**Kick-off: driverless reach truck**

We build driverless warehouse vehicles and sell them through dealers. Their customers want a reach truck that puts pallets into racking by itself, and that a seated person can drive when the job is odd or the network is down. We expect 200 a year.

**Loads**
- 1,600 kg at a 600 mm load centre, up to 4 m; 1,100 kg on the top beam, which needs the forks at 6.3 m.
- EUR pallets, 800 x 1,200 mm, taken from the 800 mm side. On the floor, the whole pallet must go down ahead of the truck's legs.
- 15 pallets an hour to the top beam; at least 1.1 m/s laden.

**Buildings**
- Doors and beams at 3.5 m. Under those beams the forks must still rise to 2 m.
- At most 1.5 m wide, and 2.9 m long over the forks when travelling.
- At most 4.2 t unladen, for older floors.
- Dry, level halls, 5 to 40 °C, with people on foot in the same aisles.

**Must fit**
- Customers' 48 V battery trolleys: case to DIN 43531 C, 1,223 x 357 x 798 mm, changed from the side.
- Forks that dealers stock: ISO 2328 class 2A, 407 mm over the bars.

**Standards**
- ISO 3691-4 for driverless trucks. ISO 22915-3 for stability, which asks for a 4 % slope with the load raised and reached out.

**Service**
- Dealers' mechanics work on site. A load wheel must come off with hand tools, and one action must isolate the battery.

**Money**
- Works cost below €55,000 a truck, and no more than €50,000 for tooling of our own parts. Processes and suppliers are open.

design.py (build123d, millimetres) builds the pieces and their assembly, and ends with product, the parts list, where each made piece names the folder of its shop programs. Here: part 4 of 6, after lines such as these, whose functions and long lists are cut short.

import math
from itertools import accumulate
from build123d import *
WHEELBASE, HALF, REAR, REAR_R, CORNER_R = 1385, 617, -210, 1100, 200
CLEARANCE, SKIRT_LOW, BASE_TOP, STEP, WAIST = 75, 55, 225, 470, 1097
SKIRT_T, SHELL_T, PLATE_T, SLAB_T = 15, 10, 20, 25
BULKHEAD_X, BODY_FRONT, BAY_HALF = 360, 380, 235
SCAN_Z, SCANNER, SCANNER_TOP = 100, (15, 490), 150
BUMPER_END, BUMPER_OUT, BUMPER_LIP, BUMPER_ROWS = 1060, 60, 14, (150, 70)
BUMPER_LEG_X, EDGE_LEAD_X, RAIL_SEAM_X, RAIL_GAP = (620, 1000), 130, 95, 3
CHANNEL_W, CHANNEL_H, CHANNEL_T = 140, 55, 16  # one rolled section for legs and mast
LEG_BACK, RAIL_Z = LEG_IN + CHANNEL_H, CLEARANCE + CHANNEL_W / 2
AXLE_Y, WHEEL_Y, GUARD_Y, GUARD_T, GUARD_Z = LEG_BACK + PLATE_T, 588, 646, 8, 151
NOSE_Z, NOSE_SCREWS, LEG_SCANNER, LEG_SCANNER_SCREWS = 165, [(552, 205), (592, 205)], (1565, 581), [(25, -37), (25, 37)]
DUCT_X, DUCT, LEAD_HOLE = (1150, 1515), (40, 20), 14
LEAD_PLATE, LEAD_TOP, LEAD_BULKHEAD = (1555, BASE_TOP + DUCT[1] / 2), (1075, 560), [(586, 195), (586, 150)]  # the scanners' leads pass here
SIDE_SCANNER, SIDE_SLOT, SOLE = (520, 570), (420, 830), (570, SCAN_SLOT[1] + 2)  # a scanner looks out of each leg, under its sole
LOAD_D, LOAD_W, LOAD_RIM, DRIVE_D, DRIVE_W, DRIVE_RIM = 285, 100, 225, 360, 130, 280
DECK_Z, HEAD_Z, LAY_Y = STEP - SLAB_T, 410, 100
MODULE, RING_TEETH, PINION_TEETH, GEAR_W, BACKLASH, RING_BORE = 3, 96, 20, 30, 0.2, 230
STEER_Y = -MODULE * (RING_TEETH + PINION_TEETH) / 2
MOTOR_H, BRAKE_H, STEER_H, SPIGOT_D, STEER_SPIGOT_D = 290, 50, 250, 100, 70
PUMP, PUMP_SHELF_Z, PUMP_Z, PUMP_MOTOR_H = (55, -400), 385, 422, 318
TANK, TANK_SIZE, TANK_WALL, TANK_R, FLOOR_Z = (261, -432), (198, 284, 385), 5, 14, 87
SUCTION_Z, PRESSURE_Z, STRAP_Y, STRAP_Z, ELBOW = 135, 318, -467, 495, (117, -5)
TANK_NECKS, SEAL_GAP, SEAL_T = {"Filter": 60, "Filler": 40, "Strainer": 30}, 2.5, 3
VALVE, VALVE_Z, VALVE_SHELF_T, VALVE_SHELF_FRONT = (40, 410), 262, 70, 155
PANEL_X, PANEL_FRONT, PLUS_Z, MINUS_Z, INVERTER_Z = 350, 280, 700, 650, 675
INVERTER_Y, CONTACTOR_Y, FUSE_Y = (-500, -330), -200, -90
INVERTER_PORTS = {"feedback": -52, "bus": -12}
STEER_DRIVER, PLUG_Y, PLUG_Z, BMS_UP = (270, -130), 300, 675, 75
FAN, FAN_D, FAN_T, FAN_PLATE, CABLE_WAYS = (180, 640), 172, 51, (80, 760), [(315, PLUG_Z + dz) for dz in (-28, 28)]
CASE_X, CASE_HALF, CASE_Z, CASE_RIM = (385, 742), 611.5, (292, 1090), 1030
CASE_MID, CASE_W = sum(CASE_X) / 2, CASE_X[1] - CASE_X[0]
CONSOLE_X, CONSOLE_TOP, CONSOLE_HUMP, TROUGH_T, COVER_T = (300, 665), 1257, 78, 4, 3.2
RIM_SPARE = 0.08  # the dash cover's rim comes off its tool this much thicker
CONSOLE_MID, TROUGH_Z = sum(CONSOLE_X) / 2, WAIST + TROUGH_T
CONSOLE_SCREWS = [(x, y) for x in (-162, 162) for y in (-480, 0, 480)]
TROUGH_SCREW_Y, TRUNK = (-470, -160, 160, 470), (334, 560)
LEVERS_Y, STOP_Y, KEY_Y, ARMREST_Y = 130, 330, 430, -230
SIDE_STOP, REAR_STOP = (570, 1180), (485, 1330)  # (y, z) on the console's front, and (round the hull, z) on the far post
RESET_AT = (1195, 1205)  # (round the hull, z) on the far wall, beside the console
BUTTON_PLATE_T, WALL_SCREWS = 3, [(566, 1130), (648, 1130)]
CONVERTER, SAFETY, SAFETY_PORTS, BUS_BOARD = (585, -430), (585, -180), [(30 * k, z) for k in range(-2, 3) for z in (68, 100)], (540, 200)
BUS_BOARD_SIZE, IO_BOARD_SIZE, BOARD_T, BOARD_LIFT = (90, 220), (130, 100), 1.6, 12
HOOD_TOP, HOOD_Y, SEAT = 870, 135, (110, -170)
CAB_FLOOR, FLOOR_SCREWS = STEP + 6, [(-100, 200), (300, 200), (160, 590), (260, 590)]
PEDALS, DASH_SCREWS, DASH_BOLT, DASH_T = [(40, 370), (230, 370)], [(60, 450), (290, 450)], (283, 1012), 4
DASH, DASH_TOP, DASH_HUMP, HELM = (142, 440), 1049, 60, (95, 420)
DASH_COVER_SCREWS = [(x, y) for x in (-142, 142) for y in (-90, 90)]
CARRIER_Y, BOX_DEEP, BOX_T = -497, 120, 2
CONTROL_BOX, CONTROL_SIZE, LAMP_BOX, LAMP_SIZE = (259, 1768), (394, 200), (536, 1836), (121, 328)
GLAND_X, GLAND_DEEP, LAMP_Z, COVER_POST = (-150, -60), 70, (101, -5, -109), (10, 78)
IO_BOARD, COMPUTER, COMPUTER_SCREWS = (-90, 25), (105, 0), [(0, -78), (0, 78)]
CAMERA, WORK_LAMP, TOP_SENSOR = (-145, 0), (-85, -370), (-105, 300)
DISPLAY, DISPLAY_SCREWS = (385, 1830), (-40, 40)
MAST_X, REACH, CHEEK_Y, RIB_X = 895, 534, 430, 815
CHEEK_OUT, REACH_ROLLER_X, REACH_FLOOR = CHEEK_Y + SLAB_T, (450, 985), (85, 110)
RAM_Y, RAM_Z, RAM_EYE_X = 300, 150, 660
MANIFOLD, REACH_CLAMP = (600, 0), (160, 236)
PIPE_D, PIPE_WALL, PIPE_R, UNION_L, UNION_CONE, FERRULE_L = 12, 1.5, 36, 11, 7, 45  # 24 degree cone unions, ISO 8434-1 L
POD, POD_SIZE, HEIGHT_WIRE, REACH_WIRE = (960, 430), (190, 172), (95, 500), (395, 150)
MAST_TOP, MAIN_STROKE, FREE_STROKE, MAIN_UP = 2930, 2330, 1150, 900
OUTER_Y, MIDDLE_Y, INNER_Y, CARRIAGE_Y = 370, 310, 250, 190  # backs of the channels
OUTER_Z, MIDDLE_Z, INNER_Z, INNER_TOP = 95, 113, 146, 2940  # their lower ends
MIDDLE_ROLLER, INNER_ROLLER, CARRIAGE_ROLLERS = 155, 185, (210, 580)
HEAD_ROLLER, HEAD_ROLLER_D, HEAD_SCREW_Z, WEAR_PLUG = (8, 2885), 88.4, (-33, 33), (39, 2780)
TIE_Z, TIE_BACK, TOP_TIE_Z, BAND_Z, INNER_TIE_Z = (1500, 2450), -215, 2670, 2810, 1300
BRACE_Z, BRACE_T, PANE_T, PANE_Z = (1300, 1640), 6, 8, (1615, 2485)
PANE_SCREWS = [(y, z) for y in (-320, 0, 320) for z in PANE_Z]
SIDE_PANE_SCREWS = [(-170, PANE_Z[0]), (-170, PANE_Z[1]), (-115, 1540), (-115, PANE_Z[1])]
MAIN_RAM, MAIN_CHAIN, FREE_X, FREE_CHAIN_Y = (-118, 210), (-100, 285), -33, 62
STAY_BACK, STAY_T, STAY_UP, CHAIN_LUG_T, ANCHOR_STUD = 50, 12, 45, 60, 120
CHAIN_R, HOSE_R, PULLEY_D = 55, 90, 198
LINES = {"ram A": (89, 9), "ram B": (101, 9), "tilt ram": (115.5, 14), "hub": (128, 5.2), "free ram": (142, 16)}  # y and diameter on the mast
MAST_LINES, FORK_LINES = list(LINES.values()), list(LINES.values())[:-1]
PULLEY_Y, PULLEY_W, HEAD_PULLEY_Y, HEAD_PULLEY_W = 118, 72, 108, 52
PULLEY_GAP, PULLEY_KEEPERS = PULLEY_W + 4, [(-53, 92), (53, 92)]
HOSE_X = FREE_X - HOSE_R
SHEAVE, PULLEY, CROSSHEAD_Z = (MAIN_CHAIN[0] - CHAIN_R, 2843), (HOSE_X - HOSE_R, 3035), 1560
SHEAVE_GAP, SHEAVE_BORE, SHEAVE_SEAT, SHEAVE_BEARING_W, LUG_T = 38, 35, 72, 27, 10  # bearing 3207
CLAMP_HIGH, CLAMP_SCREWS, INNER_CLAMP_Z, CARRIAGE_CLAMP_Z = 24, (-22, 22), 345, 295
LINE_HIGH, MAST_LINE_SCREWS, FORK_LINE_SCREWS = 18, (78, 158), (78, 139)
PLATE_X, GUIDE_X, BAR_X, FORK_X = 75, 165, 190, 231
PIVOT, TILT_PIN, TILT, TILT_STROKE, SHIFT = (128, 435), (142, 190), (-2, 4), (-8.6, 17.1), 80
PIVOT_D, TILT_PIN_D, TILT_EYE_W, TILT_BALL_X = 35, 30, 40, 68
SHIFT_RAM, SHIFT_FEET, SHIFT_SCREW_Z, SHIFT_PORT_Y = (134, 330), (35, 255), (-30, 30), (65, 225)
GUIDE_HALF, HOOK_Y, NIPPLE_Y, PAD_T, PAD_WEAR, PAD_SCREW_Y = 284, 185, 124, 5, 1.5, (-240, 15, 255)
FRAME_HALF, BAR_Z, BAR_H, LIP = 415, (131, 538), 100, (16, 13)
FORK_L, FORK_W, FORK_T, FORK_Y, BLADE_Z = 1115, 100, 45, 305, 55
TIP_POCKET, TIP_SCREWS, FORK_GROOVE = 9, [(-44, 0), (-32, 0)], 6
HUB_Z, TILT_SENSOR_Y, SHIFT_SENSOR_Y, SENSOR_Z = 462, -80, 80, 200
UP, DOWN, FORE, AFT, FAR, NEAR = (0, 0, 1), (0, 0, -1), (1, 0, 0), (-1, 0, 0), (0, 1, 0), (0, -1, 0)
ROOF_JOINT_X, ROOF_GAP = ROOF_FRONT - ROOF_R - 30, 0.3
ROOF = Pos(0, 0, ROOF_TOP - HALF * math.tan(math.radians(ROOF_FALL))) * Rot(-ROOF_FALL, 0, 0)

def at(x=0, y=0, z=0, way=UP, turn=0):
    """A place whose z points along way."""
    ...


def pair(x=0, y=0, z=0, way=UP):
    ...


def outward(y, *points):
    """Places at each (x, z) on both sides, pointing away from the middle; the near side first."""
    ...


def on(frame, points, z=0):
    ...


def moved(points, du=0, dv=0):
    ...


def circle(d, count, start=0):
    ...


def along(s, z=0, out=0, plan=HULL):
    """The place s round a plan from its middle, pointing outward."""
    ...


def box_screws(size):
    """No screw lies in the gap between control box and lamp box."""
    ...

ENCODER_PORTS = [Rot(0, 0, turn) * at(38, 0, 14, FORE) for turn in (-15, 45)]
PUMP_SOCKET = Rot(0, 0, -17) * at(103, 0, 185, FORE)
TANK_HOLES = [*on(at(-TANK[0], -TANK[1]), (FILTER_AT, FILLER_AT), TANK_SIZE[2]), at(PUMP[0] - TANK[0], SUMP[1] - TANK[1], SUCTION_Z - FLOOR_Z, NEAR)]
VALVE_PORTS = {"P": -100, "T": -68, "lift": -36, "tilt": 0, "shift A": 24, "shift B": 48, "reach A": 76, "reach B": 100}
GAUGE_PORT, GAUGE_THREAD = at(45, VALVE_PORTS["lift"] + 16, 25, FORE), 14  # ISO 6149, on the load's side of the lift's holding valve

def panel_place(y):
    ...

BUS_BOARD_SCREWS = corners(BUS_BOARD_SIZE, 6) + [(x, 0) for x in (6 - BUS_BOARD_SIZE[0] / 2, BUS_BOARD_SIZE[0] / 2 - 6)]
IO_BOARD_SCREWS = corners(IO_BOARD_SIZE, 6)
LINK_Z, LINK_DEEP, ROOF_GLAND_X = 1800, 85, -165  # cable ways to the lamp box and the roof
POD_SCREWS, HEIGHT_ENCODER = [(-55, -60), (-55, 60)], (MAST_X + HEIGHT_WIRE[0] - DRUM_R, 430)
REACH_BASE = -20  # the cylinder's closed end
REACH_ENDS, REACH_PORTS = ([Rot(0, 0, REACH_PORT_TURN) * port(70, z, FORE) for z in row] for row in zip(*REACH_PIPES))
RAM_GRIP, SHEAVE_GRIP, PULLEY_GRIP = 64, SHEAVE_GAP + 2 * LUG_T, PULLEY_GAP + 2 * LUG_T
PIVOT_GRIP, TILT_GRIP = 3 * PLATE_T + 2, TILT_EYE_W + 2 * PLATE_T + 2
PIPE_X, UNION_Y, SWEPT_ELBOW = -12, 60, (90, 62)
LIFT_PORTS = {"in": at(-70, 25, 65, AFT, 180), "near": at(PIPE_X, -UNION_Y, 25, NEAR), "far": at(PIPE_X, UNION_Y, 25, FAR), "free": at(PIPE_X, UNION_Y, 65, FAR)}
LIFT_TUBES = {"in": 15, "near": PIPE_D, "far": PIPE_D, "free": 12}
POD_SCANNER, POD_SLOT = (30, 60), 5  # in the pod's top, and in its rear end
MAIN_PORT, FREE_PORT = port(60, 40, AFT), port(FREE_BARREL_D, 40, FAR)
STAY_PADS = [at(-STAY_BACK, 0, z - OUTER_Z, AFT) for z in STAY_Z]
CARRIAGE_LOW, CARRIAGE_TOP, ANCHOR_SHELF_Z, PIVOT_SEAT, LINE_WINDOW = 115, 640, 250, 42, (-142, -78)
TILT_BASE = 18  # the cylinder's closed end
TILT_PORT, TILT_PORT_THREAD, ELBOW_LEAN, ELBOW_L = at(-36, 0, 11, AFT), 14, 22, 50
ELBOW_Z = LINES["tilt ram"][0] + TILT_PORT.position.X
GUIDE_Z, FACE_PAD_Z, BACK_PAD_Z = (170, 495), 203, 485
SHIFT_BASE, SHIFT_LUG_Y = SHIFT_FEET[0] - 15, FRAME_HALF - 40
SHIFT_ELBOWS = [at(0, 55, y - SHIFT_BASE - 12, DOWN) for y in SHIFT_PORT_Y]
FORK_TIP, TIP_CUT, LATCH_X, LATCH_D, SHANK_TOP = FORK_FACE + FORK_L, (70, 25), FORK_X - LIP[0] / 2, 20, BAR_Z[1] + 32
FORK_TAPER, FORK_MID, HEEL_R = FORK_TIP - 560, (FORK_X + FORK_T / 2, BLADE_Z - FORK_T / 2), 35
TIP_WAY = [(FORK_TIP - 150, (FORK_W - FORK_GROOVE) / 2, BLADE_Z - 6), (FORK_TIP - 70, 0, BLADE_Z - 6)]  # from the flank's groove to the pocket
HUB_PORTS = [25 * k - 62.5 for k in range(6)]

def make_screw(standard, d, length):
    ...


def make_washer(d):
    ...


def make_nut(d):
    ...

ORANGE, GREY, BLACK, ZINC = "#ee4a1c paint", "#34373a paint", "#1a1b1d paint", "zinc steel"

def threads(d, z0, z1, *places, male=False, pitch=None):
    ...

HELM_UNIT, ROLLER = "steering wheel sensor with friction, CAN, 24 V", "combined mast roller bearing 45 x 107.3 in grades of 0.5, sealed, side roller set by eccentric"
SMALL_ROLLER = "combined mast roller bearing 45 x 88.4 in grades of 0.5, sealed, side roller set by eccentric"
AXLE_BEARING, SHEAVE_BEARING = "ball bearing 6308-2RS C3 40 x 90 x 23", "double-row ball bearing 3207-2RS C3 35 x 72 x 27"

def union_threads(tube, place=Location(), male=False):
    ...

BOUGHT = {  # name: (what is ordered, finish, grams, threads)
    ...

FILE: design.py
    "Lift manifold": ("manifold with lowering flow regulator 45 l/min", "aluminium", 2300,
                      [row for name, place in LIFT_PORTS.items() for row in union_threads(LIFT_TUBES[name], place, True)]),
    "Pipe nut": ("union nut with cutting ring ISO 8434-1 12L", ZINC, 25, union_threads(PIPE_D)),
    "Lift fitting": ("crimped 90 degree hose fitting DN12 with swivel nut 15L", ZINC, 190, union_threads(LIFT_TUBES["in"])),
    "Free fitting": ("crimped hose fitting DN10 with swivel nut 12L", ZINC, 90, union_threads(LIFT_TUBES["free"])),
    "Wear plug": ("bronze mast wear plug M16 with locking patch", "bronze", 26, threads(16, 0, -CHANNEL_T, male=True)),
    "Hose clamp": ("split hose clamp for four lines", "black plastic", 75), "Large hose clamp": ("split hose clamp for five lines", "black plastic", 90),
    "Reach hose clamp": ("split hose clamp 34", "black plastic", 65),
    "Chain anchor": ("leaf chain anchor M16 x 120 for LH1044", "blackened steel", 320, threads(16, 0, -ANCHOR_STUD, male=True)),
    **{f"{stage} roller {half}": (ROLLER, "steel", grams) for stage in ("Reach", "Middle", "Inner", "Carriage") for half, grams in (("hub", 520), ("ring", 1250))},
    **{f"{stage} head roller {half}": (SMALL_ROLLER, "steel", grams) for stage in ("Outer", "Middle") for half, grams in (("hub", 520), ("ring", 550))},
    **{f"{use} bearing {half}": (SHEAVE_BEARING, "steel", grams) for use in ("Crown", "Crosshead") for half, grams in (("inner", 200), ("outer", 280))},
    "Fork latch": ("sprung fork latch M20 x 1.5 with 15 pin", ZINC, 140, threads(LATCH_D, 0, -30, male=True, pitch=1.5)),
    "Fork": ("forged fork arm ISO 2328 2A 100 x 45 x 1115, 1000 kg at 600, proved to ISO 2330, with sensor pocket", BLACK, 53000,
             threads(3, BLADE_Z - TIP_POCKET, BLADE_Z - 14, *moved(TIP_SCREWS, FORK_TIP)) + threads(LATCH_D, SHANK_TOP, BAR_Z[1], (LATCH_X, 0), pitch=1.5)),
    "Grease nipple": ("grease nipple DIN 71412 A M6", ZINC, 3, threads(6, 0, -5, male=True)),
    "Tie mount": ("self-adhesive cable tie mount 28 x 28", "black plastic", 2),
}
CIRCLIPS = {"Ram circlip": 25, "Sheave circlip": SHEAVE_BORE, "Pulley circlip": SHEAVE_BORE, "Crosshead circlip": SHEAVE_BORE, "Pivot circlip": PIVOT_D, "Tilt circlip": TILT_PIN_D}
CAP, BUTTON, HEX, SUNK, GRUB = "ISO4762", "ISO7380", "ISO4017", "ISO10642", "ISO4026"
PLACES, STANDARD = {}, {"Board pillar": f"STANDOFF M3x{BOARD_LIFT}", "Clinch nut": "CLINCH M4"}


def named(name, piece, *places):
    PLACES[name] = places
    return [place * piece for place in places]


def copies(make, *places):
    return named(make.__name__[5:].replace("_", " ").capitalize(), make(), *places)


def screws(name, standard, d, length, *places):
    """Class 8.8 or better; all but those of covers and terminals are set with threadlocker."""
    STANDARD[name] = f"{standard} M{d}x{length}"
    return named(name, make_screw(standard, d, length), *places)


def nuts(name, d, *places):
    STANDARD[name] = f"ISO4032 M{d}"
    return named(name, make_nut(d), *places)


def washers(name, d, *places):
    STANDARD[name] = f"ISO7089 M{d}"
    return named(name, make_washer(d), *places)


def each(frame, places):
    return [frame * place for place in places]


def lifted(places, *heights):
    return [place * Pos(0, 0, z) for place in places for z in heights]


def facing(x, y, z):
    """A piece drawn for the far side, and the same piece turned round for the near side."""
    return [at(x, -y, z, turn=180), at(x, y, z)]


def uprights(y, z):
    """The two channels of a stage, open toward each other."""
    return [at(0, -y, z), at(0, y, z, turn=180)]


def flipped(z):
    return [at(z=z, way=DOWN), at(z=z)]


OUTER, OVER = Pos(MAST_X, 0, 0), Rot(180, 0, 0)
MIDDLE, INNER = OUTER * Pos(0, 0, MAIN_UP), OUTER * Pos(0, 0, 2 * MAIN_UP)
CROSSHEAD, CARRIAGE = INNER * Pos(FREE_X, 0, CROSSHEAD_Z + FREE_STROKE), INNER * Pos(0, 0, 2 * FREE_STROKE)
AXLES, DRIVE_WHEEL = outward(AXLE_Y, (WHEELBASE, LOAD_D / 2)), at(z=DRIVE_D / 2, way=NEAR)
STEER, PUMP_UNIT, TANK_SEALS = at(0, STEER_Y, STEP), at(*PUMP, PUMP_Z), each(at(*TANK, FLOOR_Z), TANK_HOLES)
FILTER, FILLER, STRAINER = lifted(TANK_SEALS, SEAL_T)
PINION = at(0, STEER_Y, HEAD_Z + 3, turn=180 / PINION_TEETH)
ENCODERS = [at(z=STEP + MOTOR_H + BRAKE_H), STEER * Pos(0, 0, STEER_H)]
INVERTERS, CONTACTOR, FUSES = [panel_place(y) for y in INVERTER_Y], panel_place(CONTACTOR_Y), panel_place(FUSE_Y)
MODULES = [at(*STEER_DRIVER, STEP), at(*CONVERTER, TROUGH_Z), at(*SAFETY, TROUGH_Z)]
VALVES, PACK, CONSOLE = at(*VALVE, VALVE_Z), at(CASE_MID, 0, CASE_Z[0] + SLAB_T), at(CONSOLE_MID, 0, CONSOLE_TOP + CONSOLE_HUMP)
CONTROL, LAMPS, POD_BOX = at(CONTROL_BOX[0], CARRIER_Y, CONTROL_BOX[1], NEAR), at(LAMP_BOX[0], CARRIER_Y, LAMP_BOX[1], NEAR), at(POD[0], -CHEEK_OUT, POD[1], NEAR)
GLANDS = each(CONTROL, [*[at(x, -CONTROL_SIZE[1] / 2, GLAND_DEEP, NEAR) for x in GLAND_X], at(ROOF_GLAND_X, CONTROL_SIZE[1] / 2, GLAND_DEEP - 30, FAR)])
AERIAL, SIGNALS = LAMPS * at(0, -LAMP_SIZE[1] / 2, GLAND_DEEP - 25, NEAR), on(LAMPS, [(0, v) for v in LAMP_Z], BOX_DEEP)
BUTTONS = on(CONSOLE, [(0, STOP_Y), (0, KEY_Y)])
STOPS = [BUTTONS[0], *pair(CONSOLE_X[1], *SIDE_STOP, FORE), along(*REAR_STOP, BUTTON_PLATE_T)]
RESET = along(*RESET_AT, BUTTON_PLATE_T)
PILLARS = on(at(*BUS_BOARD, WAIST), BUS_BOARD_SCREWS) + on(CONTROL * Pos(*IO_BOARD), IO_BOARD_SCREWS)
SCANNERS = [*[at(SCANNER[0], y, SCANNER_TOP, DOWN, 180) for y in (-SCANNER[1], SCANNER[1])], POD_BOX * at(POD_SCANNER[0], POD_SIZE[1] / 2 - BOX_T, POD_SCANNER[1], NEAR)]
SIDE_SCANNERS = [at(SIDE_SCANNER[0], side * SIDE_SCANNER[1], NOSE_Z, DOWN, 90 * side) for side in (-1, 1)]
LEG_SCANNERS, ROOF_SKIN = pair(*LEG_SCANNER, NOSE_Z, DOWN), ROOF * Pos(0, 0, ROOF_GAP)
ROOF_UNITS, SCREEN = on(ROOF_SKIN, (CAMERA, WORK_LAMP, TOP_SENSOR), 4), at(DISPLAY[0], HALF - SHELL_T - 8, DISPLAY[1], NEAR)
REACH_AXIS, RAM_PIN = at(REACH_BASE, RAM_Y, RAM_Z, FORE), at(RAM_EYE_X, RAM_Y + RAM_GRIP / 2, RAM_Z, FAR)
HEIGHT_UNIT, REACH_UNIT = at(HEIGHT_ENCODER[0], CHEEK_OUT, HEIGHT_ENCODER[1], FAR), at(300, REACH_WIRE[0], FLOOR_Z)
ROLLERS = {"Reach": [p * Rot(0, 0, 90) for p in outward(CHEEK_OUT, *[(x, RAIL_Z) for x in REACH_ROLLER_X])],
           "Middle": each(MIDDLE, outward(MIDDLE_Y, (0, MIDDLE_ROLLER))),
           "Inner": each(INNER, outward(INNER_Y, (0, INNER_ROLLER))),
           "Carriage": each(CARRIAGE, outward(CARRIAGE_Y, *[(0, z) for z in CARRIAGE_ROLLERS]))}
HEADS = {"Outer head": (OUTER, OUTER_Y), "Middle head": (MIDDLE, MIDDLE_Y)}
HEAD_ROLLERS = {name: [stage * p * OVER for p in outward(y - CHANNEL_T, HEAD_ROLLER)] for name, (stage, y) in HEADS.items()}
CROWN_WHEELS = each(MIDDLE, [*outward(MAIN_CHAIN[1], SHEAVE), at(PULLEY[0], PULLEY_Y, PULLEY[1], FAR)])
HEAD_WHEELS = each(CROSSHEAD, [*outward(FREE_CHAIN_Y, (0, 0)), at(0, -HEAD_PULLEY_Y, 0, NEAR)])
CROWN_PINS, HEAD_PIN = lifted(CROWN_WHEELS[:2], SHEAVE_GRIP / 2), HEAD_WHEELS[2] * Pos(0, 0, SHEAVE_BEARING_W / 2)
PULLEY_PIN = CROWN_WHEELS[2] * Pos(0, 0, PULLEY_GRIP / 2)
KEEPER_BOLTS = [Pos(x, 0, z) * PULLEY_PIN for x, z in PULLEY_KEEPERS]
ANCHORS = [*each(OUTER, pair(SHEAVE[0] - CHAIN_R, MAIN_CHAIN[1], TOP_TIE_Z + SLAB_T)), *each(INNER, pair(*MAIN_CHAIN, INNER_Z + CHAIN_LUG_T)),
           *each(INNER, pair(FREE_X - CHAIN_R, FREE_CHAIN_Y, INNER_TIE_Z + SLAB_T)), *each(CARRIAGE, pair(FREE_X + CHAIN_R, FREE_CHAIN_Y, ANCHOR_SHELF_Z + SLAB_T))]
# The rear anchors take up 40 each, more than the 31.75 by which a chain is shortened.
ANCHOR_HEADS = [shelf * Pos(0, 0, (55, 20, 55, 55)[k // 2]) for k, shelf in enumerate(ANCHORS)]
ANCHOR_NUTS = [shelf * at(z=-(SLAB_T, CHAIN_LUG_T, SLAB_T, SLAB_T)[k // 2], way=DOWN) for k, shelf in enumerate(ANCHORS)]
STAYS = [OUTER * ram * pad for pad in STAY_PADS for ram in pair(*MAIN_RAM, OUTER_Z)]
HOSE_GUIDE_X = 715
CLAMPS = [at(BODY_FRONT, *REACH_CLAMP, FORE, 90), at(HOSE_GUIDE_X, *REACH_CLAMP, AFT, 90)]
MAST_CLAMPS = [OUTER * at(PULLEY[0] - HOSE_R + LINE_HIGH, 0, TOP_TIE_Z + SLAB_T / 2, AFT, 180), INNER * at(HOSE_X + LINE_HIGH, 0, INNER_CLAMP_Z, AFT, 180)]
FORK_CLAMPS = [INNER * at(HOSE_X + LINE_HIGH, 0, INNER_CLAMP_Z, AFT), CARRIAGE * at(PLATE_X, 0, CARRIAGE_CLAMP_Z, AFT)]
TILT_AXIS, SHIFT_AXIS = CARRIAGE * at(TILT_BASE, 0, TILT_PIN[1], FORE), CARRIAGE * at(SHIFT_RAM[0], SHIFT_BASE, SHIFT_RAM[1], FAR)
TILT_BALL, BURST_VALVE = TILT_AXIS * Pos(0, 0, TILT_BALL_X - TILT_BASE), TILT_AXIS * TILT_PORT * Rot(0, 0, 180 - ELBOW_LEAN)
PIVOTS, TILT_EYE = each(CARRIAGE, outward(CARRIAGE_Y - PLATE_T, PIVOT)), CARRIAGE * at(TILT_PIN[0], TILT_GRIP / 2, TILT_PIN[1], FAR)
PIVOT_PINS = lifted(PIVOTS, (PLATE_T + PIVOT_GRIP) / 2)
PADS = [CARRIAGE * at(GUIDE_X + PLATE_T / 2, 0, GUIDE_Z[1] + PAD_T), CARRIAGE * at(GUIDE_X - PAD_T, 0, BACK_PAD_Z, AFT, -90), CARRIAGE * at(BAR_X, 0, FACE_PAD_Z, FORE, -90)]
BARS = [CARRIAGE * at(FORK_X, 0, BAR_Z[1]), CARRIAGE * at(FORK_X, 0, BAR_Z[0], DOWN)]
TOP_HOOKS, TIP_SENSORS = each(CARRIAGE, pair(BAR_X, HOOK_Y, GUIDE_Z[1] + PAD_T)), each(CARRIAGE, pair(FORK_TIP, FORK_Y, BLADE_Z - TIP_POCKET))
FORK_SENSORS, HUB = [CARRIAGE * at(FORK_X, y, SENSOR_Z, FORE) for y in (TILT_SENSOR_Y, 0, SHIFT_SENSOR_Y)], CARRIAGE * at(FORK_X, 0, HUB_Z, FORE)
FRAME = CARRIAGE * Pos(BAR_X + 20, 0, 0)
PLUG, DIVIDER = at(CASE_MID - 148, PLUG_Y, PLUG_Z), at(*MANIFOLD, REACH_FLOOR[1])
FAN_UNIT = at(FAN[0], HOOD_Y + 1 - TROUGH_T, FAN[1], NEAR)
BOX_SCREWS = [*each(CONTROL, box_screws(CONTROL_SIZE)), *each(LAMPS, box_screws(LAMP_SIZE)), *each(POD_BOX, box_screws(POD_SIZE))]
SLOT_TRIMS = [CONTROL * at(CONTROL_SIZE[0] / 2 + BOX_T, LINK_Z - CONTROL_BOX[1]), LAMPS * at(-LAMP_SIZE[0] / 2 - BOX_T, LINK_Z - LAMP_BOX[1], turn=180),
              POD_BOX * at(-POD_SIZE[0] / 2 - BOX_T, POD_SLOT, turn=180)]
DASH_RIM, CONSOLE_RIM = on(at(*DASH), DASH_COVER_SCREWS, DASH_TOP + COVER_T + RIM_SPARE), on(at(CONSOLE_MID), CONSOLE_SCREWS, CONSOLE_TOP + COVER_T)
PANE = OUTER * at(TIE_BACK - BRACE_T)
PANE_FACE = [PANE * at(-PANE_T, y, z, AFT) for y, z in PANE_SCREWS] + each(OUTER, outward(OUTER_Y + BRACE_T + PANE_T, *SIDE_PANE_SCREWS))


# ---------------------------------------------------------------- wiring and hoses

MOUNTS, HARNESSES = {"Tie mount": [], "Hose saddle": []}, []
BUS, FEEDBACK, WINDING = "24V 0V CANH CANL", "24V 0V B A", "KTY1 KTY2"
SCAN = "24V 0V OSSD1 OSSD2 WARN A1 A2 B1 B2 C1 C2"  # three complementary pairs choose one of eight field sets, and a broken core stops the truck
CAN_PINS, SENSOR_PINS = (2, 3, 4, 5), (1, 3, 4, 2, 5, 6)  # round sockets to CiA 303-1, where pin 1 is the screen's, and to IEC 60947-5-2
COLOURS = ("brown", "blue", "black", "white", "grey", "pink", "violet", "orange", "green", "yellow", "red")


def point(place, *offset):
    return [round(v, 3) for v in (place * Pos(*offset or (0, 0, 0))).position]


def tie(copy, place, bundle, mount="Tie mount"):
    """A mount on a copy; the bundle lies along the place's y."""
    MOUNTS[mount].append((copy, place))
    return {"tie": f"{mount}-{len(MOUNTS[mount])}", "at": point(place, 0, 0, 7 + bundle / 2), "along": list(Plane(place).y_dir)}


def trough_tie(x, y, bundle):
    return tie("Console trough-1", at(x, y, TROUGH_Z), bundle)


def clamp(copy, place, x=0, high=CLAMP_HIGH):
    return {"by": copy, "at": point(place, x, 0, high), "along": list(Plane(place).y_dir)}


def end(copy, by, place, **more):
    """A plug, terminal or fitting that comes out along the place's z."""
    return {"on": copy, "by": by, "at": point(place), "out": list(Plane(place).z_dir), "row": list(Plane(place).x_dir), **more}


def lug(copy, place, out):
    return {"on": copy, "by": "ring M8", "at": point(place), "out": out, "row": list(Plane(place).z_dir)}


def socket(board, ref):
    return {"board": f"{board} board-1", "ref": ref, "keyed": "numbered sleeves"}


def module_plug(unit, y, pins):
    copy = ("Steering driver-1", "Converter-1", "Safety controller-1")[unit]
    return end(copy, f"Deutsch {pins}", MODULES[unit] * at(-63, y, 30, AFT), keyed="key A to C")


def safety_port(number, pins=12):
    return end("Safety controller-1", f"M12 {pins}", MODULES[2] * at(-65, *SAFETY_PORTS[number], AFT), keyed="coloured rings")


def inverter_plug(unit, use, pins):
    return end(f"Inverter-{unit + 1}", f"Deutsch {pins}", INVERTERS[unit] * at(INVERTER_PORTS[use], -70, 78), keyed="key A to D")


def valve_port(name):
    return end("Valve block-1", "fitting", VALVES * at(59, VALVE_PORTS[name], 50, FORE))


def lift_port(fitting, name, mouth):
    return end(fitting, "fitting", DIVIDER * LIFT_PORTS[name] * mouth)


def run(a, b, length, *points, **more):
    return {"via": [a, length, *map(list, points), b], **more}


def pin_number(pins, k):
    """The pin of core k, from a list of pins or from the first of a row."""
    return str(pins[k] if isinstance(pins, tuple) else pins + k)


def cable(a, b, nets, amps=0.2, mm2=0.34, pins=(1, 1), fuse=None):
    """A screened cable with twisted pairs; fuse names the bus board's branch."""
    nets = nets.split()
    cores = [[f"24V_{fuse}>24V" if fuse and net == "24V" else net, *[pin_number(row, k) for row in pins], COLOURS[k], amps if k < 2 else 0.05] for k, net in enumerate(nets)]
    return {"kind": f"{len(nets)}x{mm2} screened robot cable", "d": round(2.4 + 2.4 * math.sqrt(len(nets) * mm2), 1), "from": a, "to": b, "cores": cores}


def can_cable(a, b, amps=0.2, mm2=0.34, first=1, fuse=None):
    """To a unit's five-pole M12 socket."""
    return cable(a, b, BUS, amps, mm2, (first, CAN_PINS), fuse)


def scan_cable(a, b):
    return cable(a, b, SCAN, mm2=0.14)


def hose(a, b, bore):
    """Up to DN10 thermoplastic mast hose, SAE 100R18, with a least bend radius of 50; DN12 is SAE 100R17, with one of 90. Both take 210 bar."""
    return {"kind": f"black hydraulic hose DN{bore}", "colour": "black", "d": {5: 9, 8: 14, 10: 16, 12: 18}[bore], "from": a, "to": b}


def wires(a, b, nets, size, amps, pins=(1, 1)):
    return [[net, f"{a}.{pin_number(pins[0], k)}", f"{b}.{pin_number(pins[1], k)}", f"{size} {COLOURS[k]}", amps] for k, net in enumerate(nets.split())]


def stop_channel(n):
    """One contact of each stop button, in series between two pins of the safety controller."""
    pins = [f"safety.{2 * n + 3}", *[f"stop {k + 1}.{2 * n + side}" for k in range(len(STOPS)) for side in (-1, 0)], f"safety.{2 * n + 4}"]
    return [[f"STOP{n}{link}", a, b, f"AWG20 {COLOURS[n]}", 0.02] for link, a, b in zip("ABCDE", pins[::2], pins[1::2])]


def harness(name, after, **parts):
    HARNESSES.append({"name": name, "after": after, **parts})


def lone(name, length, after, a, b, load, *points):
    """One wire, cable or hose between two ends."""
    harness(name, after, ends={"a": a, "b": b}, runs=[run("a", "b", length, *points)], **({"cables": [load]} if isinstance(load, dict) else {"wires": load}))


def phase(name, length, k, *points):
    if name.startswith("Pump"):
        unit, motor, size, amps = 0, lug("Pump motor-1", PUMP_UNIT * at(0, 45 * k, PUMP_MOTOR_H + 20), FORE), 50, 135  # 350 A at 15% duty
    else:
        unit, motor, size, amps = 1, lug("Traction stator-1", at(160 + 40 * k, 0, STEP + MOTOR_H), NEAR), 35, 150
    lone(name, length, BAY_DONE, lug(f"Inverter-{unit + 1}", INVERTERS[unit] * at(-45 * k, 98, 35, FAR), AFT), motor,
         [[name[-1], "a.1", "b.1", f"{size} mm2 black silicone", amps]], *points)


def battery_lead(name, length, k, colour):
    """It swings in the foot well as the plug is pulled."""
    z, (x_way, z_way) = (MINUS_Z, PLUS_Z)[k], CABLE_WAYS[k]
    lone(name, length, "Battery plug-1", end("Battery plug-1", "lead", PLUG * at(-78, -18, 40 * k - 20, NEAR)), lug("Fuse block-1", FUSES * at(-30, z - INVERTER_Z, PANEL_X - PANEL_FRONT), FAR),
         [[name, "a.1", "b.1", f"70 mm2 {colour} silicone", 220]], (x_way, HOOD_Y, z_way))


def carried(*points):
    return [point(CARRIAGE, *p) for p in points]


def seat(line, number):
    """A line's seat in one of the mast's four clamps."""
    return f"clamp {number} seat {list(LINES).index(line) + 1}"


def reeved(line, number, wheel):
    """A line from one clamp up over a pulley, and down to the next."""
    a, b = seat(line, number), seat(line, number + 1)
    (x, y, z), (_, _, z_end), top = SEATS[a]["at"], SEATS[b]["at"], wheel.position.Z
    arc = [(x + HOSE_R - u, y, top + v) for u, v in circle(2 * HOSE_R, 16)[:9]]
    return run(a, b, round(2 * top - z - z_end + math.pi * HOSE_R - 26), *arc)


def leg_plug(name, mate, out):
    """One half of the inline pair at which the lead of a scanner in a leg meets the harness of the body."""
    return {"by": "M12 12", "at": list(LEG_PLUGS[name]), "out": out, "row": FORE, "mates": mate, "keyed": "coloured rings"}


def scanner_lead(name, copy, place, mate, way, lengths, points):
    """Along a way in the hollow leg, and through the bulkhead to its plug."""
    side, (y, z) = math.copysign(1, place.position.Y), way[-1][1:]
    harness(name, "Leg scanner screw-1",
            ends={"scanner": end(copy, "lead", place * at(LEAD_PLATE[0] - LEG_SCANNER[0], way=DOWN)), "plug": leg_plug(name, mate, DOWN) | {"fitted_in_place": True, "after": MAST_DONE}},
            holds={"skirt": tie("Skirt-1", at(280, side * (HALF - SKIRT_T), z, (0, -side, 0), 90), 5.4)},
            runs=[run("scanner", "skirt", lengths[0], *[(p[0], side * p[1], p[2]) for p in (*way, (BULKHEAD_X, y, z))]), run("skirt", "plug", lengths[1], *points)],
            cables=[scan_cable("plug", "scanner")])


def side_lead(name, k, mate, length, *points):
    way = [(SIDE_SCANNER[0] - 35, SIDE_SCANNER[1] + 12, NOSE_Z + 32), (BODY_FRONT + 15, *LEAD_BULKHEAD[1])]
    scanner_lead(name, f"Side scanner-{k + 1}", SIDE_SCANNERS[k], mate, way, (280, length), points)


def leg_lead(name, k, mate, length, *points):
    """From a leg scanner through the wheel plate and the duct, and over the side scanner's ledge."""
    (x, z), y, (x_top, y_top), (y_end, z_end) = LEAD_PLATE, LEG_BACK - DUCT[0] / 2, LEAD_TOP, LEAD_BULKHEAD[0]
    way = [(x, LEG_SCANNER[1] - 10, z - 10), (x, LEG_BACK, z), (DUCT_X[1], y - 10, z), (DUCT_X[0], y, z), (x_top + 30, y_top - 25, z + 25), (x_top, y_top, BASE_TOP - 5),
           (x_top - 60, y_top, 150), (x_top - 200, y_top, 135), (SIDE_SCANNER[0], AXLE_Y, z_end - 10), (BODY_FRONT + 15, y_end, z_end)]
    scanner_lead(name, f"Leg scanner-{k + 1}", LEG_SCANNERS[k], mate, way, (1565, length), points)


BAY_DONE, MAST_DONE = "Clamp screw-1", "Display screw-1"
NEAR_SIDE, FAR_SIDE = SHELL_T - HALF, HALF - SHELL_T
LEG_CABLES = [scan_cable("scan leg", "leg"), scan_cable("scan side", "side")]
LEG_PLUGS = {"Near leg": (115, -572, 620), "Near side": (80, -562, 620), "Far leg": (220, 575, 275), "Far side": (185, 575, 260)}
SEATS = {seat(name, k): clamp(copy, place, y, LINE_HIGH) for name, (y, _) in LINES.items()
         for k, (copy, place) in enumerate(zip(("Large hose clamp-1", "Large hose clamp-2", "Hose clamp-1", "Hose clamp-2"), MAST_CLAMPS + FORK_CLAMPS * (name != "free ram")), 1)}
TO_FORKS = list(LINES)[:-1]

# Power and motor feedback
battery_lead("Battery plus", 350, 1, "red")
battery_lead("Battery minus", 350, 0, "black")
phase("Traction U", 470, -1, (180, -300, 790))
phase("Traction V", 400, 0, (205, -260, 790))
phase("Traction W", 335, 1, (230, -225, 790))
phase("Pump U", 275, -1, (185, -495, 785))
phase("Pump V", 275, 0, (185, -450, 785))
phase("Pump W", 275, 1, (185, -405, 785))
lone("Steering phases", 170, BAY_DONE, module_plug(0, -50, 3), end("Steering motor-1", "Deutsch 3", STEER * at(62, 0, 155, FORE)),
     wires("a", "b", "U V W", "AWG14", 12), (135, -178, 560))
lone("Steering feedback", 300, BAY_DONE, module_plug(0, 0, 4), end("Steering encoder-1", "M12 5", ENCODERS[1] * ENCODER_PORTS[0]), can_cable("a", "b"), (135, -135, 560), (130, -175, 690))
harness("Traction feedback", BAY_DONE,
        ends={"inverter": inverter_plug(1, "feedback", 8), "encoder": end("Encoder-1", "M12 4", ENCODERS[0] * ENCODER_PORTS[0], keyed="coloured rings"),
              "winding": end("Traction stator-1", "lead", Rot(0, 0, -54) * at(95, 0, STEP + MOTOR_H - 64, FORE)), "fan": end("Bay fan-1", "lead", FAN_UNIT * at(-25, 0, FAN_T))},
        holds={"fork": {"at": [170, -220, 650], "along": FAR}},
        runs=[run("inverter", "fork", 115), run("fork", "encoder", 345, (150, -135, 680), (95, -110, 760), (105, -55, 820)), run("fork", "winding", 205, cover="sleeve"),
              run("fork", "fan", 315, (150, -20, 630), cover="sleeve")],
        wires=[*wires("inverter", "winding", WINDING, "AWG20", 0.01, (5, 1)), *wires("inverter", "fan", "FAN+ FAN-", "AWG20", 0.5, (7, 1))],
        cables=[cable("inverter", "encoder", FEEDBACK, pins=(1, SENSOR_PINS))])
lone("Pump feedback", 55, BAY_DONE, inverter_plug(0, "feedback", 8), end("Pump motor-1", "M12 8", PUMP_UNIT * PUMP_SOCKET), cable("a", "b", f"{FEEDBACK} {WINDING}", pins=(1, SENSOR_PINS)))

# Hoses in the chassis
lone("Pressure hose", 835, BAY_DONE, end("Gear pump-1", "fitting", at(PUMP[0], PUMP[1] + 54, PRESSURE_Z, FAR)), valve_port("P"), hose("a", "b", 12),
     (120, -235, 322), (240, -100, 330), (245, 100, 330), (205, 265, 322))
lone("Return hose", 850, BAY_DONE, valve_port("T"), end("Return filter-1", "fitting", FILTER * at(0, *ELBOW, DOWN)), hose("a", "b", 12),
     (250, 290, 345), (285, 0, 360), (225, -195, 355))
lone("Reach out hose", 300, BAY_DONE, valve_port("reach A"), end("Reach barrel-1", "fitting", REACH_AXIS * REACH_PORTS[0]), hose("a", "b", 8), (205, 465, 290), (235, 390, 215))
lone("Reach in hose", 350, BAY_DONE, valve_port("reach B"), end("Reach barrel-1", "fitting", REACH_AXIS * REACH_PORTS[1]), hose("a", "b", 8), (235, 485, 290), (270, 395, 218))

leg_lead("Near leg", 0, "Drive control.leg", 460, (215, -590, 245), (195, -590, 400), (130, -580, 510))
leg_lead("Far leg", 1, "Mast.leg", 85)
side_lead("Near side", 0, "Drive control.side", 535, (200, -590, 205), (180, -590, 395), (95, -570, 505))
side_lead("Far side", 1, "Mast.side", 140)

harness("Drive control", MAST_DONE,
        ends={"bus": socket("Bus", "J3"), "bus BMS": socket("Bus", "J4"), "safety": module_plug(2, -50, 12), "converter": module_plug(1, -40, 2),
              "speed": safety_port(1, 4), "scan": safety_port(2), "scan side": safety_port(3), "scan leg": safety_port(4),
              "leg": leg_plug("Near leg", "Near leg.plug", UP), "side": leg_plug("Near side", "Near side.plug", UP),
              "seat": end("Seat-1", "Deutsch 2", at(SEAT[0] + 110, SEAT[1] - 210, HOOD_TOP + 22, NEAR)), "pump": inverter_plug(0, "bus", 12), "traction": inverter_plug(1, "bus", 12),
              "coil": end("Contactor-1", "Deutsch 4", CONTACTOR * at(0, -52, 74), keyed="key B"), "steering": module_plug(0, 50, 8),
              "fuses": end("Fuse block-1", "Deutsch 4", FUSES * at(0, 25, 82), keyed="key A"), "encoder": end("Encoder-1", "M12 4", ENCODERS[0] * ENCODER_PORTS[1], keyed="coloured rings"),
              "brake": end("Brake-1", "lead", Rot(0, 0, 35) * at(75, 0, STEP + MOTOR_H + 32, FORE)), "BMS": end("Battery pack-1", "M12 5", PLUG * at(-8, 0, BMS_UP, AFT), keyed="coloured rings"),
              "edge": end("Switch edge-1", "M8 3", at(EDGE_LEAD_X, -HALF - 14, BUMPER_ROWS[0], FAR)), "scanner": end("Safety scanner-1", "M12 12", SCANNERS[0] * at(-58, 0, 22, AFT))},
        holds={"t1": trough_tie(440, 30, 9), "t2": trough_tie(440, -330, 18), "t3": trough_tie(420, -440, 18), "s1": tie("Body shell-1", at(270, NEAR_SIDE, 980, FAR), 19),
               "s2": tie("Body shell-1", at(200, NEAR_SIDE, 700, FAR), 16), "s3": tie("Body shell-1", at(165, NEAR_SIDE, 530, FAR), 9),
               "d1": tie("Drive deck-1", at(100, -215, STEP), 16), "d2": tie("Drive deck-1", at(140, -30, STEP), 13), "panel": {"at": [165, -545, 600], "along": FAR}},
        runs=[run("bus", "t1", 205, (480, 110, 1175)), run("bus BMS", "t1", 235, (475, 125, 1185)), run("t1", "t2", 375), run("safety", "t2", 135), run("scan", "t2", 160), run("t2", "t3", 120),
              run("scan leg", "t2", 190), run("scan side", "t2", 180), run("speed", "t2", 155), run("leg", "s1", 380, (150, -585, 800)), run("side", "s1", 405, (130, -580, 800)),
              run("converter", "t3", 130, (445, -490, 1125)), run("t3", "s1", 370, (405, -520, 1150), (360, -555, 1155), (TRUNK[0], -TRUNK[1], WAIST), cover="tape"), run("seat", "s1", 250, (235, -520, 900)),
              run("s1", "s2", 300, cover="tape"), run("s2", "panel", 124, cover="tape"), run("s2", "s3", 180), run("edge", "s3", 420, (135, -570, 175), (163, -590, 350)),
              run("scanner", "s3", 470, (140, -530, 160), (152, -590, 350)),
              run("s2", "d1", 755, (215, -592, 590), (270, -565, 500), (285, -470, 485), (280, -380, 492), (255, -310, 530), (190, -298, 535), (110, -280, 500), cover="tape"),
              run("panel", "pump", 106, cover="tape"), run("panel", "traction", 295, (168, -448, 575), (170, -360, 590), cover="tape"),
              run("panel", "coil", 425, (168, -448, 565), (170, -300, 580), (190, -220, 615), cover="tape"),
              run("d1", "d2", 195), run("steering", "d1", 185, (125, -115, 500)), run("fuses", "d2", 325, (200, -40, 660), (160, 20, 530), cover="tape"),
              run("brake", "d2", 395, (100, 65, 740), (135, 35, 530)), run("encoder", "d2", 430, (85, 85, 790), (105, 55, 700), (125, 35, 530)),
              run("BMS", "d2", 650, (330, 270, 745), (315, 180, 717), (315, HOOD_Y, 717), (315, 60, 690), (290, 50, 570), (170, 40, 495))],
        wires=[*wires("fuses", "converter", "48V B-", "AWG14", 6), *wires("fuses", "steering", "48V_STEER B-", "AWG14", 12, (3, 1)),
               *wires("safety", "coil", "COIL 0V", "AWG18", 0.6), *wires("safety", "brake", "BRAKE 0V", "AWG18", 2.1, (3, 1)), *wires("safety", "edge", "EDGE1 EDGE2", "AWG20", 0.01, (5, SENSOR_PINS)),
               *wires("safety", "seat", "SEAT1 SEAT2", "AWG20", 0.01, (7, 1)), *wires("safety", "coil", "MIRROR1 MIRROR2", "AWG20", 0.01, (11, 3)),
               *[row for a, b, pins in (("safety", "pump", (9, 9)), ("pump", "traction", (11, 9)), ("traction", "steering", (11, 7))) for row in wires(a, b, "STO1 STO2", "AWG20", 0.05, pins)]],
        cables=[cable("bus", "pump", BUS, 0.6, 0.5, fuse=3), cable("pump", "traction", BUS, 0.4, 0.5, pins=(5, 1)), cable("traction", "steering", BUS, mm2=0.5, pins=(5, 3)),
                can_cable("bus BMS", "BMS", fuse=4), cable("speed", "encoder", FEEDBACK, pins=(SENSOR_PINS, SENSOR_PINS)), scan_cable("scan", "scanner"), *LEG_CABLES])

harness("Console", MAST_DONE,
        ends={"converter": module_plug(1, 40, 4), "supply": socket("Bus", "J1"), "bus": socket("Bus", "J5"), "bus levers": socket("Bus", "J6"), "safety": module_plug(2, 0, 12),
              **{f"stop {k}": end(f"Stop button-{k}", "ferrule", place * at(z=-40, way=DOWN), pitch=5) for k, place in enumerate(STOPS, 1)},
              "key": end("Key switch-1", "ferrule", BUTTONS[1] * at(z=-40, way=DOWN), pitch=4),
              "reset": end("Reset button-1", "ferrule", RESET * at(z=-40, way=DOWN), pitch=8),
              "levers": end("Lever unit-1", "Micro-Fit 2x2", CONSOLE * at(0, LEVERS_Y, -25, DOWN))},
        holds={"t1": trough_tie(465, -45, 9), "t2": trough_tie(485, 50, 9), "t3": trough_tie(560, 470, 6),
               **{name: tie("Console trough-1", at(CONSOLE_X[1] - TROUGH_T, y, 1215, AFT, 90), 5) for name, y in (("f1", 330), ("f2", -50), ("f3", -430))},
               "wall": tie("Far wall-1", at(125, FAR_SIDE, 1080, NEAR, 90), 5), "post": tie("Far wall-1", along(515, 1230, -SHELL_T) * OVER, 5)},
        runs=[run("converter", "t1", 375, (468, -330, 1110)), run("safety", "t1", 170), run("t1", "t2", 100), run("supply", "t2", 230, (490, 170, 1150)), run("bus", "t2", 185, (490, 140, 1165)),
              run("levers", "t2", 260, (465, 135, 1220)), run("bus levers", "t2", 205, (490, 160, 1170)), run("stop 1", "t2", 400, (450, 300, 1200), cover="sleeve"), run("key", "t2", 490, (450, 380, 1200)),
              run("t2", "t3", 465, (470, 150, 1115), (480, 330, 1115), cover="sleeve"), run("t3", "stop 3", 195, (550, 550, 1150), cover="sleeve"), run("t3", "reset", 165, (550, 525, 1158), cover="sleeve"), run("t3", "f1", 225, (600, 410, 1160), cover="sleeve"),
              run("f1", "f2", 395, cover="sleeve"), run("f2", "f3", 395, cover="sleeve"), run("f3", "stop 2", 195, (585, -525, 1200), cover="sleeve"),
              run("t3", "wall", 590, (500, 560, 1150), (400, 572, 1200), (300, 552, 1200), (200, 585, 1095), cover="sleeve"), run("wall", "post", 320, (10, 570, 1100), cover="sleeve"),
              run("post", "stop 4", 150, (-35, 455, 1300), cover="sleeve")],
        wires=[*wires("converter", "supply", "24V 0V", "AWG16", 8.4), *stop_channel(1), *stop_channel(2),
               *wires("key", "reset", "KEY", "AWG20", 0.02), *wires("safety", "reset", "RESET", "AWG20", 0.02, (12, 2)),
               *wires("safety", "key", "KEY MANUAL AUTO", "AWG20", 0.02, (9, 1)), *wires("converter", "key", "ON1 ON2", "AWG20", 0.02, (3, 4))],
        cables=[cable("bus", "safety", BUS, 4.9, 0.75, fuse=5), cable("bus levers", "levers", BUS, fuse=6)])

# Each of the mast's lines has its own clamp seats and pulley grooves. They are threaded before it is craned in; here they are laid last
harness("Mast", MAST_DONE,
        ends={"bus helm": socket("Bus", "J8"), "bus reach": socket("Bus", "J9"), "bus height": socket("Bus", "J10"), "bus forks": socket("Bus", "J11"),
              "safety": module_plug(2, 50, 12), "weigh": safety_port(5, 4), "scan": safety_port(6), "scan side": safety_port(7), "scan pod": safety_port(8), "scan leg": safety_port(9),
              "leg": leg_plug("Far leg", "Far leg.plug", UP), "side": leg_plug("Far side", "Far side.plug", UP),
              "pressure": end("Pressure sensor-1", "M12 4", VALVES * GAUGE_PORT * at(z=65)), "helm": end("Helm sensor-1", "Micro-Fit 2x2", at(*HELM, DASH_TOP, DOWN)),
              **{f"pedal {k}": end(f"Pedal-{k}", "Micro-Fit 2x2", at(*spot, CAB_FLOOR, DOWN), keyed="lead length") for k, spot in enumerate(PEDALS, 1)},
              "valves": end("Valve block-1", "M12 5", VALVES * at(55, 70, 148, FORE)), "reach": end("Reach encoder-1", "M12 5", REACH_UNIT * at(-20, 42, 50, FAR)),
              "scanner": end("Safety scanner-2", "M12 12", SCANNERS[1] * at(-58, 0, 22, AFT)), "pod": end("Safety scanner-3", "M12 12", SCANNERS[2] * at(-58, 0, 22, AFT), exit=DOWN),
              "height": end("Height encoder-1", "M12 5", HEIGHT_UNIT * at(-38, 0, 86, AFT)), "hub": end("Fork hub-1", "M12 5", HUB * at(HUB_PORTS[0], -30, 16, NEAR), fitted_in_place=True),
              **{name: valve_port(name) for name in ("lift", "tilt", "shift A", "shift B")},
              "inlet": lift_port("Lift fitting-1", "in", at(SWEPT_ELBOW[0], 0, SWEPT_ELBOW[1], FORE)), "manifold": lift_port("Free fitting-1", "free", at(z=UNION_L + FERRULE_L)),
              "free ram": end("Free barrel-1", "fitting", INNER * at(FREE_X, 0, INNER_Z) * FREE_PORT), "tilt ram": end("Burst valve-1", "fitting", BURST_VALVE * at(ELBOW_L, 0, ELBOW_Z, FORE), after="Burst valve-1"),
              **{name: end("Shift barrel-1", "fitting", SHIFT_AXIS * elbow, after="Shift screw-1") for name, elbow in zip(("ram A", "ram B"), SHIFT_ELBOWS)}},
        holds={"t1": trough_tie(405, 0, 19), "t2": trough_tie(420, 430, 23), "b1": tie("Bulkhead-1", at(BULKHEAD_X, TRUNK[1], 980, AFT), 23),
               "b2": tie("Bulkhead-1", at(BULKHEAD_X, TRUNK[1], 700, AFT), 22), "b3": tie("Bulkhead-1", at(BULKHEAD_X, TRUNK[1], 430, AFT), 22),
               "c1": clamp("Reach hose clamp-1", CLAMPS[0]), "c2": clamp("Reach hose clamp-2", CLAMPS[1]), "guide": tie("Hose guide-1", at(HOSE_GUIDE_X + LUG_T, REACH_CLAMP[0] - 55, 175, FORE, 90), 6),
               "floor": tie("Reach floor-1", at(724, -300, REACH_FLOOR[1]), 6), "outside": tie("Reach cheek-1", at(812, -CHEEK_OUT, 380, NEAR), 6),
               "r1": tie("Upright rib-2", at(RIB_X, CHEEK_Y - 20, 425, AFT), 30, "Hose saddle"), "r2": tie("Upright rib-2", at(RIB_X, CHEEK_Y - 20, 1150, AFT), 30, "Hose saddle"),
               "m1": tie("Outer channel-2", OUTER * at(-30, OUTER_Y, 1800, FAR), 30, "Hose saddle"), "fan": {"at": point(OUTER, PULLEY[0] - HOSE_R, PULLEY_Y, TIE_Z[1]), "along": UP}, **SEATS},
        runs=[run("safety", "t1", 195, (430, -100, 1140)), run("scan", "t1", 210, (420, -115, 1165)), run("scan pod", "t1", 180, (425, -90, 1165)), run("t1", "t2", 445, cover="ties"),
              run("scan leg", "t1", 195, (425, -90, 1185)), run("scan side", "t1", 225, (420, -115, 1190)), run("weigh", "t1", 255, (415, -140, 1190)),
              run("leg", "b3", 190, (285, 572, 362)), run("side", "b3", 230, (270, 560, 355)), run("pressure", "b3", 310, (240, 410, 305), (310, 520, 350)),
              run("bus helm", "t2", 290, (470, 270, 1180)), run("bus reach", "t2", 275, (475, 285, 1180)), run("bus height", "t2", 260, (480, 300, 1180)), run("bus forks", "t2", 255, (485, 315, 1180)),
              run("t2", "b1", 365, (410, 515, 1150), (360, 555, 1160), (*TRUNK, WAIST), cover="ties"), run("helm", "b1", 430, (160, 490, 950), (300, 545, 890)),
              run("b1", "b2", 290, cover="ties"), run("b2", "b3", 280, cover="ties"),
              run("pedal 1", "b3", 495, (100, 400, 432), (280, 520, 355)), run("pedal 2", "b3", 335, (250, 430, 385), (310, 525, 355)), run("valves", "b3", 305, (290, 545, 350)),
              run("reach", "b3", 358, (310, 540, 190)), run("scanner", "b3", 455, (270, 545, 200)), run("b3", "c1", 545, (330, 480, 265), (370, 330, 252)),
              run("tilt", "c1", 477, (340, 325, 228)), run("shift A", "c1", 492, (345, 335, 228)), run("shift B", "c1", 522, (350, 345, 228)),
              run("lift", "c1", 457, (250, 365, 268), (365, 290, 238)), run("c1", "c2", 1150, *[(x, y, REACH_CLAMP[1]) for x, y in ((404, -200), (548, -343), (691, -200))], cover="sleeve"),
              run("c2", "inlet", 400, (660, 252, 227), (590, 282, 208), (505, 235, 185)), run("c2", "r1", 402, (720, 300, 234), (780, 385, 280), cover="sleeve"),
              run("manifold", "r1", 550, (610, 190, 180), (665, 255, 192), (725, 345, 210), (788, 400, 290)), run("height", "r1", 300, (800, 530, 445), (778, 470, 515), (790, 420, 490)),
              run("c2", "guide", 235, (700, 215, 226), (724, 222, 195), (735, 180, 178)), run("guide", "floor", 430, (733, -210, 155)),
              run("floor", "outside", 375, (748, -390, 150), (766, -415, 255), (778, -452, 315)), run("outside", "pod", 175, (825, -480, 425), (865, -498, 435)),
              run("r1", "r2", 727, cover="ties"), run("r2", "m1", 685, (790, 408, 1500), cover="ties"), run("m1", "fan", 905, (820, 412, 1990), (670, 408, 2100), (600, 260, 2210), cover="ties"),
              *[run("fan", seat(name, 1), 243) for name in LINES], *[reeved(name, 1, CROWN_WHEELS[2]) for name in LINES],
              run(seat("free ram", 2), "free ram", 255, point(INNER, -75, 135, 220)),
              *[run(seat(name, 2), seat(name, 3), round(math.pi * y + 10), point(INNER, HOSE_X, 0, INNER_CLAMP_Z - 20 - y)) for name, (y, _) in zip(TO_FORKS, FORK_LINES)],
              *[reeved(name, 3, HEAD_WHEELS[2]) for name in TO_FORKS],
              run(seat("tilt ram", 4), "tilt ram", 60), run(seat("ram A", 4), "ram A", 255, *carried((85, -90, 230), (128, -55, 245))),
              run(seat("ram B", 4), "ram B", 455, *carried((85, -101, 220), (140, -65, 225), (138, 40, 245), (134, 130, 260))),
              run(seat("hub", 4), "hub", 355, *carried((85, -130, 228), (140, -165, 275), (200, -155, 298)))],
        cables=[cable("bus helm", "helm", BUS, fuse=8), can_cable("bus reach", "reach", fuse=9), can_cable("bus height", "height", fuse=10), can_cable("bus forks", "hub", 0.4, fuse=11),
                can_cable("safety", "valves", 1.5, 0.5), cable("safety", "pedal 1", "24V 0V BRAKING", mm2=0.5, pins=(5, 1)), cable("safety", "pedal 2", "24V 0V SPEED", mm2=0.5, pins=(8, 1)),
                scan_cable("scan", "scanner"), scan_cable("scan pod", "pod"), *LEG_CABLES, cable("weigh", "pressure", "24V 0V LOAD1 LOAD2", pins=(SENSOR_PINS, SENSOR_PINS)), hose("lift", "inlet", 12),
                hose("tilt", "tilt ram", 8), hose("shift A", "ram A", 5), hose("shift B", "ram B", 5), hose("manifold", "free ram", 10)])


def hub_port(number):
    return end("Fork hub-1", "M12 5", HUB * at(HUB_PORTS[number], -30, 16, NEAR), keyed="coloured rings")


lone("Tilt sensor lead", 150, MAST_DONE, hub_port(2), end("Tilt sensor-1", "M12 5", FORK_SENSORS[0] * at(0, 30, 16, FAR)), can_cable("a", "b", first=CAN_PINS))
lone("Load scanner lead", 225, MAST_DONE, hub_port(3), end("Load scanner-1", "M12 5", FORK_SENSORS[1] * at(0, -64, 24, FAR)), can_cable("a", "b", first=CAN_PINS))
lone("Shift sensor lead", 110, MAST_DONE, hub_port(4), end("Shift sensor-1", "M12 5", FORK_SENSORS[2] * at(0, 60, 16, FAR)), can_cable("a", "b", first=CAN_PINS))
for k, way, outlet in ((1, -1, 1), (2, 1, 5)):
    side, (x, z), flank = way * (FORK_Y - FORK_W / 2), FORK_MID, TIP_WAY[0][1]
    groove = [(x, flank, 110), *[(x + HEEL_R - u, flank, z + HEEL_R - v) for u, v in circle(2 * HEEL_R, 12)[:4]], (FORK_TAPER, flank, z), *TIP_WAY]
    harness(f"Tip lead {k}", "Blade screw-4",
            ends={"hub": hub_port(outlet) | {"fitted_in_place": True}, "tip": end(f"Tip sensor-{k}", "lead", TIP_SENSORS[k - 1] * at(-50, 0, 3, AFT))},
            holds={"heel": tie(f"Fork-{k}", CARRIAGE * at(x, side, 170, (0, -way, 0)), 3)},
            runs=[run("hub", "heel", 340, *carried((275, side * 0.55, 320), (258, side - 25 * way, 250)), cover="sleeve"),
                  run("heel", "tip", 1223, *carried(*[(p[0], way * (FORK_Y - p[1]), p[2]) for p in groove]), dressed=True)],
            wires=wires("hub", "tip", "24V 0V TIP", "AWG26 PTFE", 0.03, (SENSOR_PINS, SENSOR_PINS)))

harness("Display", MAST_DONE,
        ends={"bus": socket("Bus", "J7"), "display": end("Display-1", "M12 5", SCREEN * at(-85, 0, 15, AFT))},
        holds={"t1": trough_tie(500, 470, 5), "wall": tie("Far wall-1", at(125, FAR_SIDE, 1112, NEAR, 90), 5), "rail": tie("Display rail-1", at(150, FAR_SIDE - 8, DISPLAY[1], NEAR, 90), 5),
               **{name: {"tie": "Far wall-1", "at": point(along(655, z, -SHELL_T - 3)), "along": UP} for name, z in (("p1", 1470), ("p2", 1730))}},
        runs=[run("bus", "t1", 325, (550, 270, 1180)), run("t1", "wall", 515, (440, 575, 1185), (300, 565, 1195)), run("wall", "p1", 430, (30, 590, 1190)), run("p1", "p2", 270),
              run("p2", "rail", 200), run("rail", "display", 115)],
        cables=[can_cable("bus", "display", 0.4, fuse=7)])


def gland(number):
    return {"by": f"Conduit gland-{number + 1}", "at": point(GLANDS[number], 0, 0, 19), "along": UP}


def computer_port(by, v, **more):
    return end("Computer-1", by, CONTROL * at(COMPUTER[0] - 50, v, 28, AFT), **more)


def boxed(*points):
    return [point(CONTROL, *p) for p in points]


harness("Box supply", MAST_DONE,
        ends={"bus": socket("Bus", "J2"), "box": socket("Interface", "J1")},
        holds={"t1": trough_tie(335, -40, 7), "t2": trough_tie(335, -400, 7), "wall": tie("Near wall-1", at(170, NEAR_SIDE, 1170, FAR, 90), 16), "gland": gland(0)},
        runs=[run("bus", "t1", 335, (450, 80, 1200)), run("t1", "t2", 375), run("t2", "wall", 365, (355, -510, 1190), (300, -555, 1190)),
              run("wall", "gland", 605, (30, -570, 1260), (45, -570, 1410), (100, -567, 1530), cover="conduit 12"), run("gland", "box", 145, *boxed((-145, -50, 78)))],
        cables=[cable("bus", "box", BUS, 3, 0.75, fuse=2)])
harness("Box data", MAST_DONE,
        ends={"safety": safety_port(0), "computer": computer_port("RJ45", -55, fitted_in_place=True, keyed="coloured boots")},
        holds={"t1": trough_tie(385, -350, 6), "wall": tie("Near wall-1", at(170, NEAR_SIDE, 1205, FAR, 90), 16), "gland": gland(1)},
        runs=[run("safety", "t1", 195, (405, -265, 1160)), run("t1", "wall", 430, (375, -510, 1200), (300, -562, 1203)),
              run("wall", "gland", 570, (60, -575, 1280), (85, -570, 1390), (175, -567, 1510), cover="conduit 12"), run("gland", "computer", 165, *boxed((-40, -50, 55)))],
        cables=[{"kind": "Cat6", "d": 6, "from": "safety", "to": "computer"}])
lone("Computer lead", 120, MAST_DONE, socket("Interface", "J2"), computer_port("Micro-Fit 2x2", -10), wires("a", "b", BUS, "AWG20", 2), *boxed((-20, -12, 55)))
lone("Aerial lead", 215, MAST_DONE, end("Aerial-1", "lead", AERIAL * at(z=-12, way=DOWN)), end("Computer-1", "SMA", CONTROL * at(COMPUTER[0] + 50, LINK_Z - CONTROL_BOX[1], 42, FORE)),
     {"kind": "coax", "d": 2.8, "from": "a", "to": "b"}, point(LAMPS, -15, -55, 58), *boxed((200, 32, 60)))
harness("Lamps", MAST_DONE,
        ends={"box": socket("Interface", "J3"), **{name: end(f"{name} lamp-1", "ferrule", place * at(z=-40, way=DOWN), pitch=8) for name, place in zip(("Green", "Red", "Amber"), SIGNALS)}},
        holds={"t1": tie("Lamp box-1", LAMPS * at(20, 0, BOX_T), 5)},
        runs=[run("box", "t1", 435, *boxed((20, 30, 75), (200, 32, 70)), point(LAMPS, 10, -40, 25), cover="sleeve"), run("t1", "Green", 155, point(LAMPS, 35, 80, 35)),
              run("t1", "Red", 145, point(LAMPS, 25, 50, 35)), run("t1", "Amber", 180, point(LAMPS, 35, -90, 35))],
        wires=[*[row for a, b in (("box", "Amber"), ("Amber", "Red"), ("Red", "Green")) for row in wires(a, b, "24V", "AWG22", 0.3)],
               *[[name.upper(), f"box.{pin}", f"{name}.2", f"AWG22 {COLOURS[pin]}", 0.1] for pin, name in enumerate(("Green", "Red", "Amber"), 2)]])
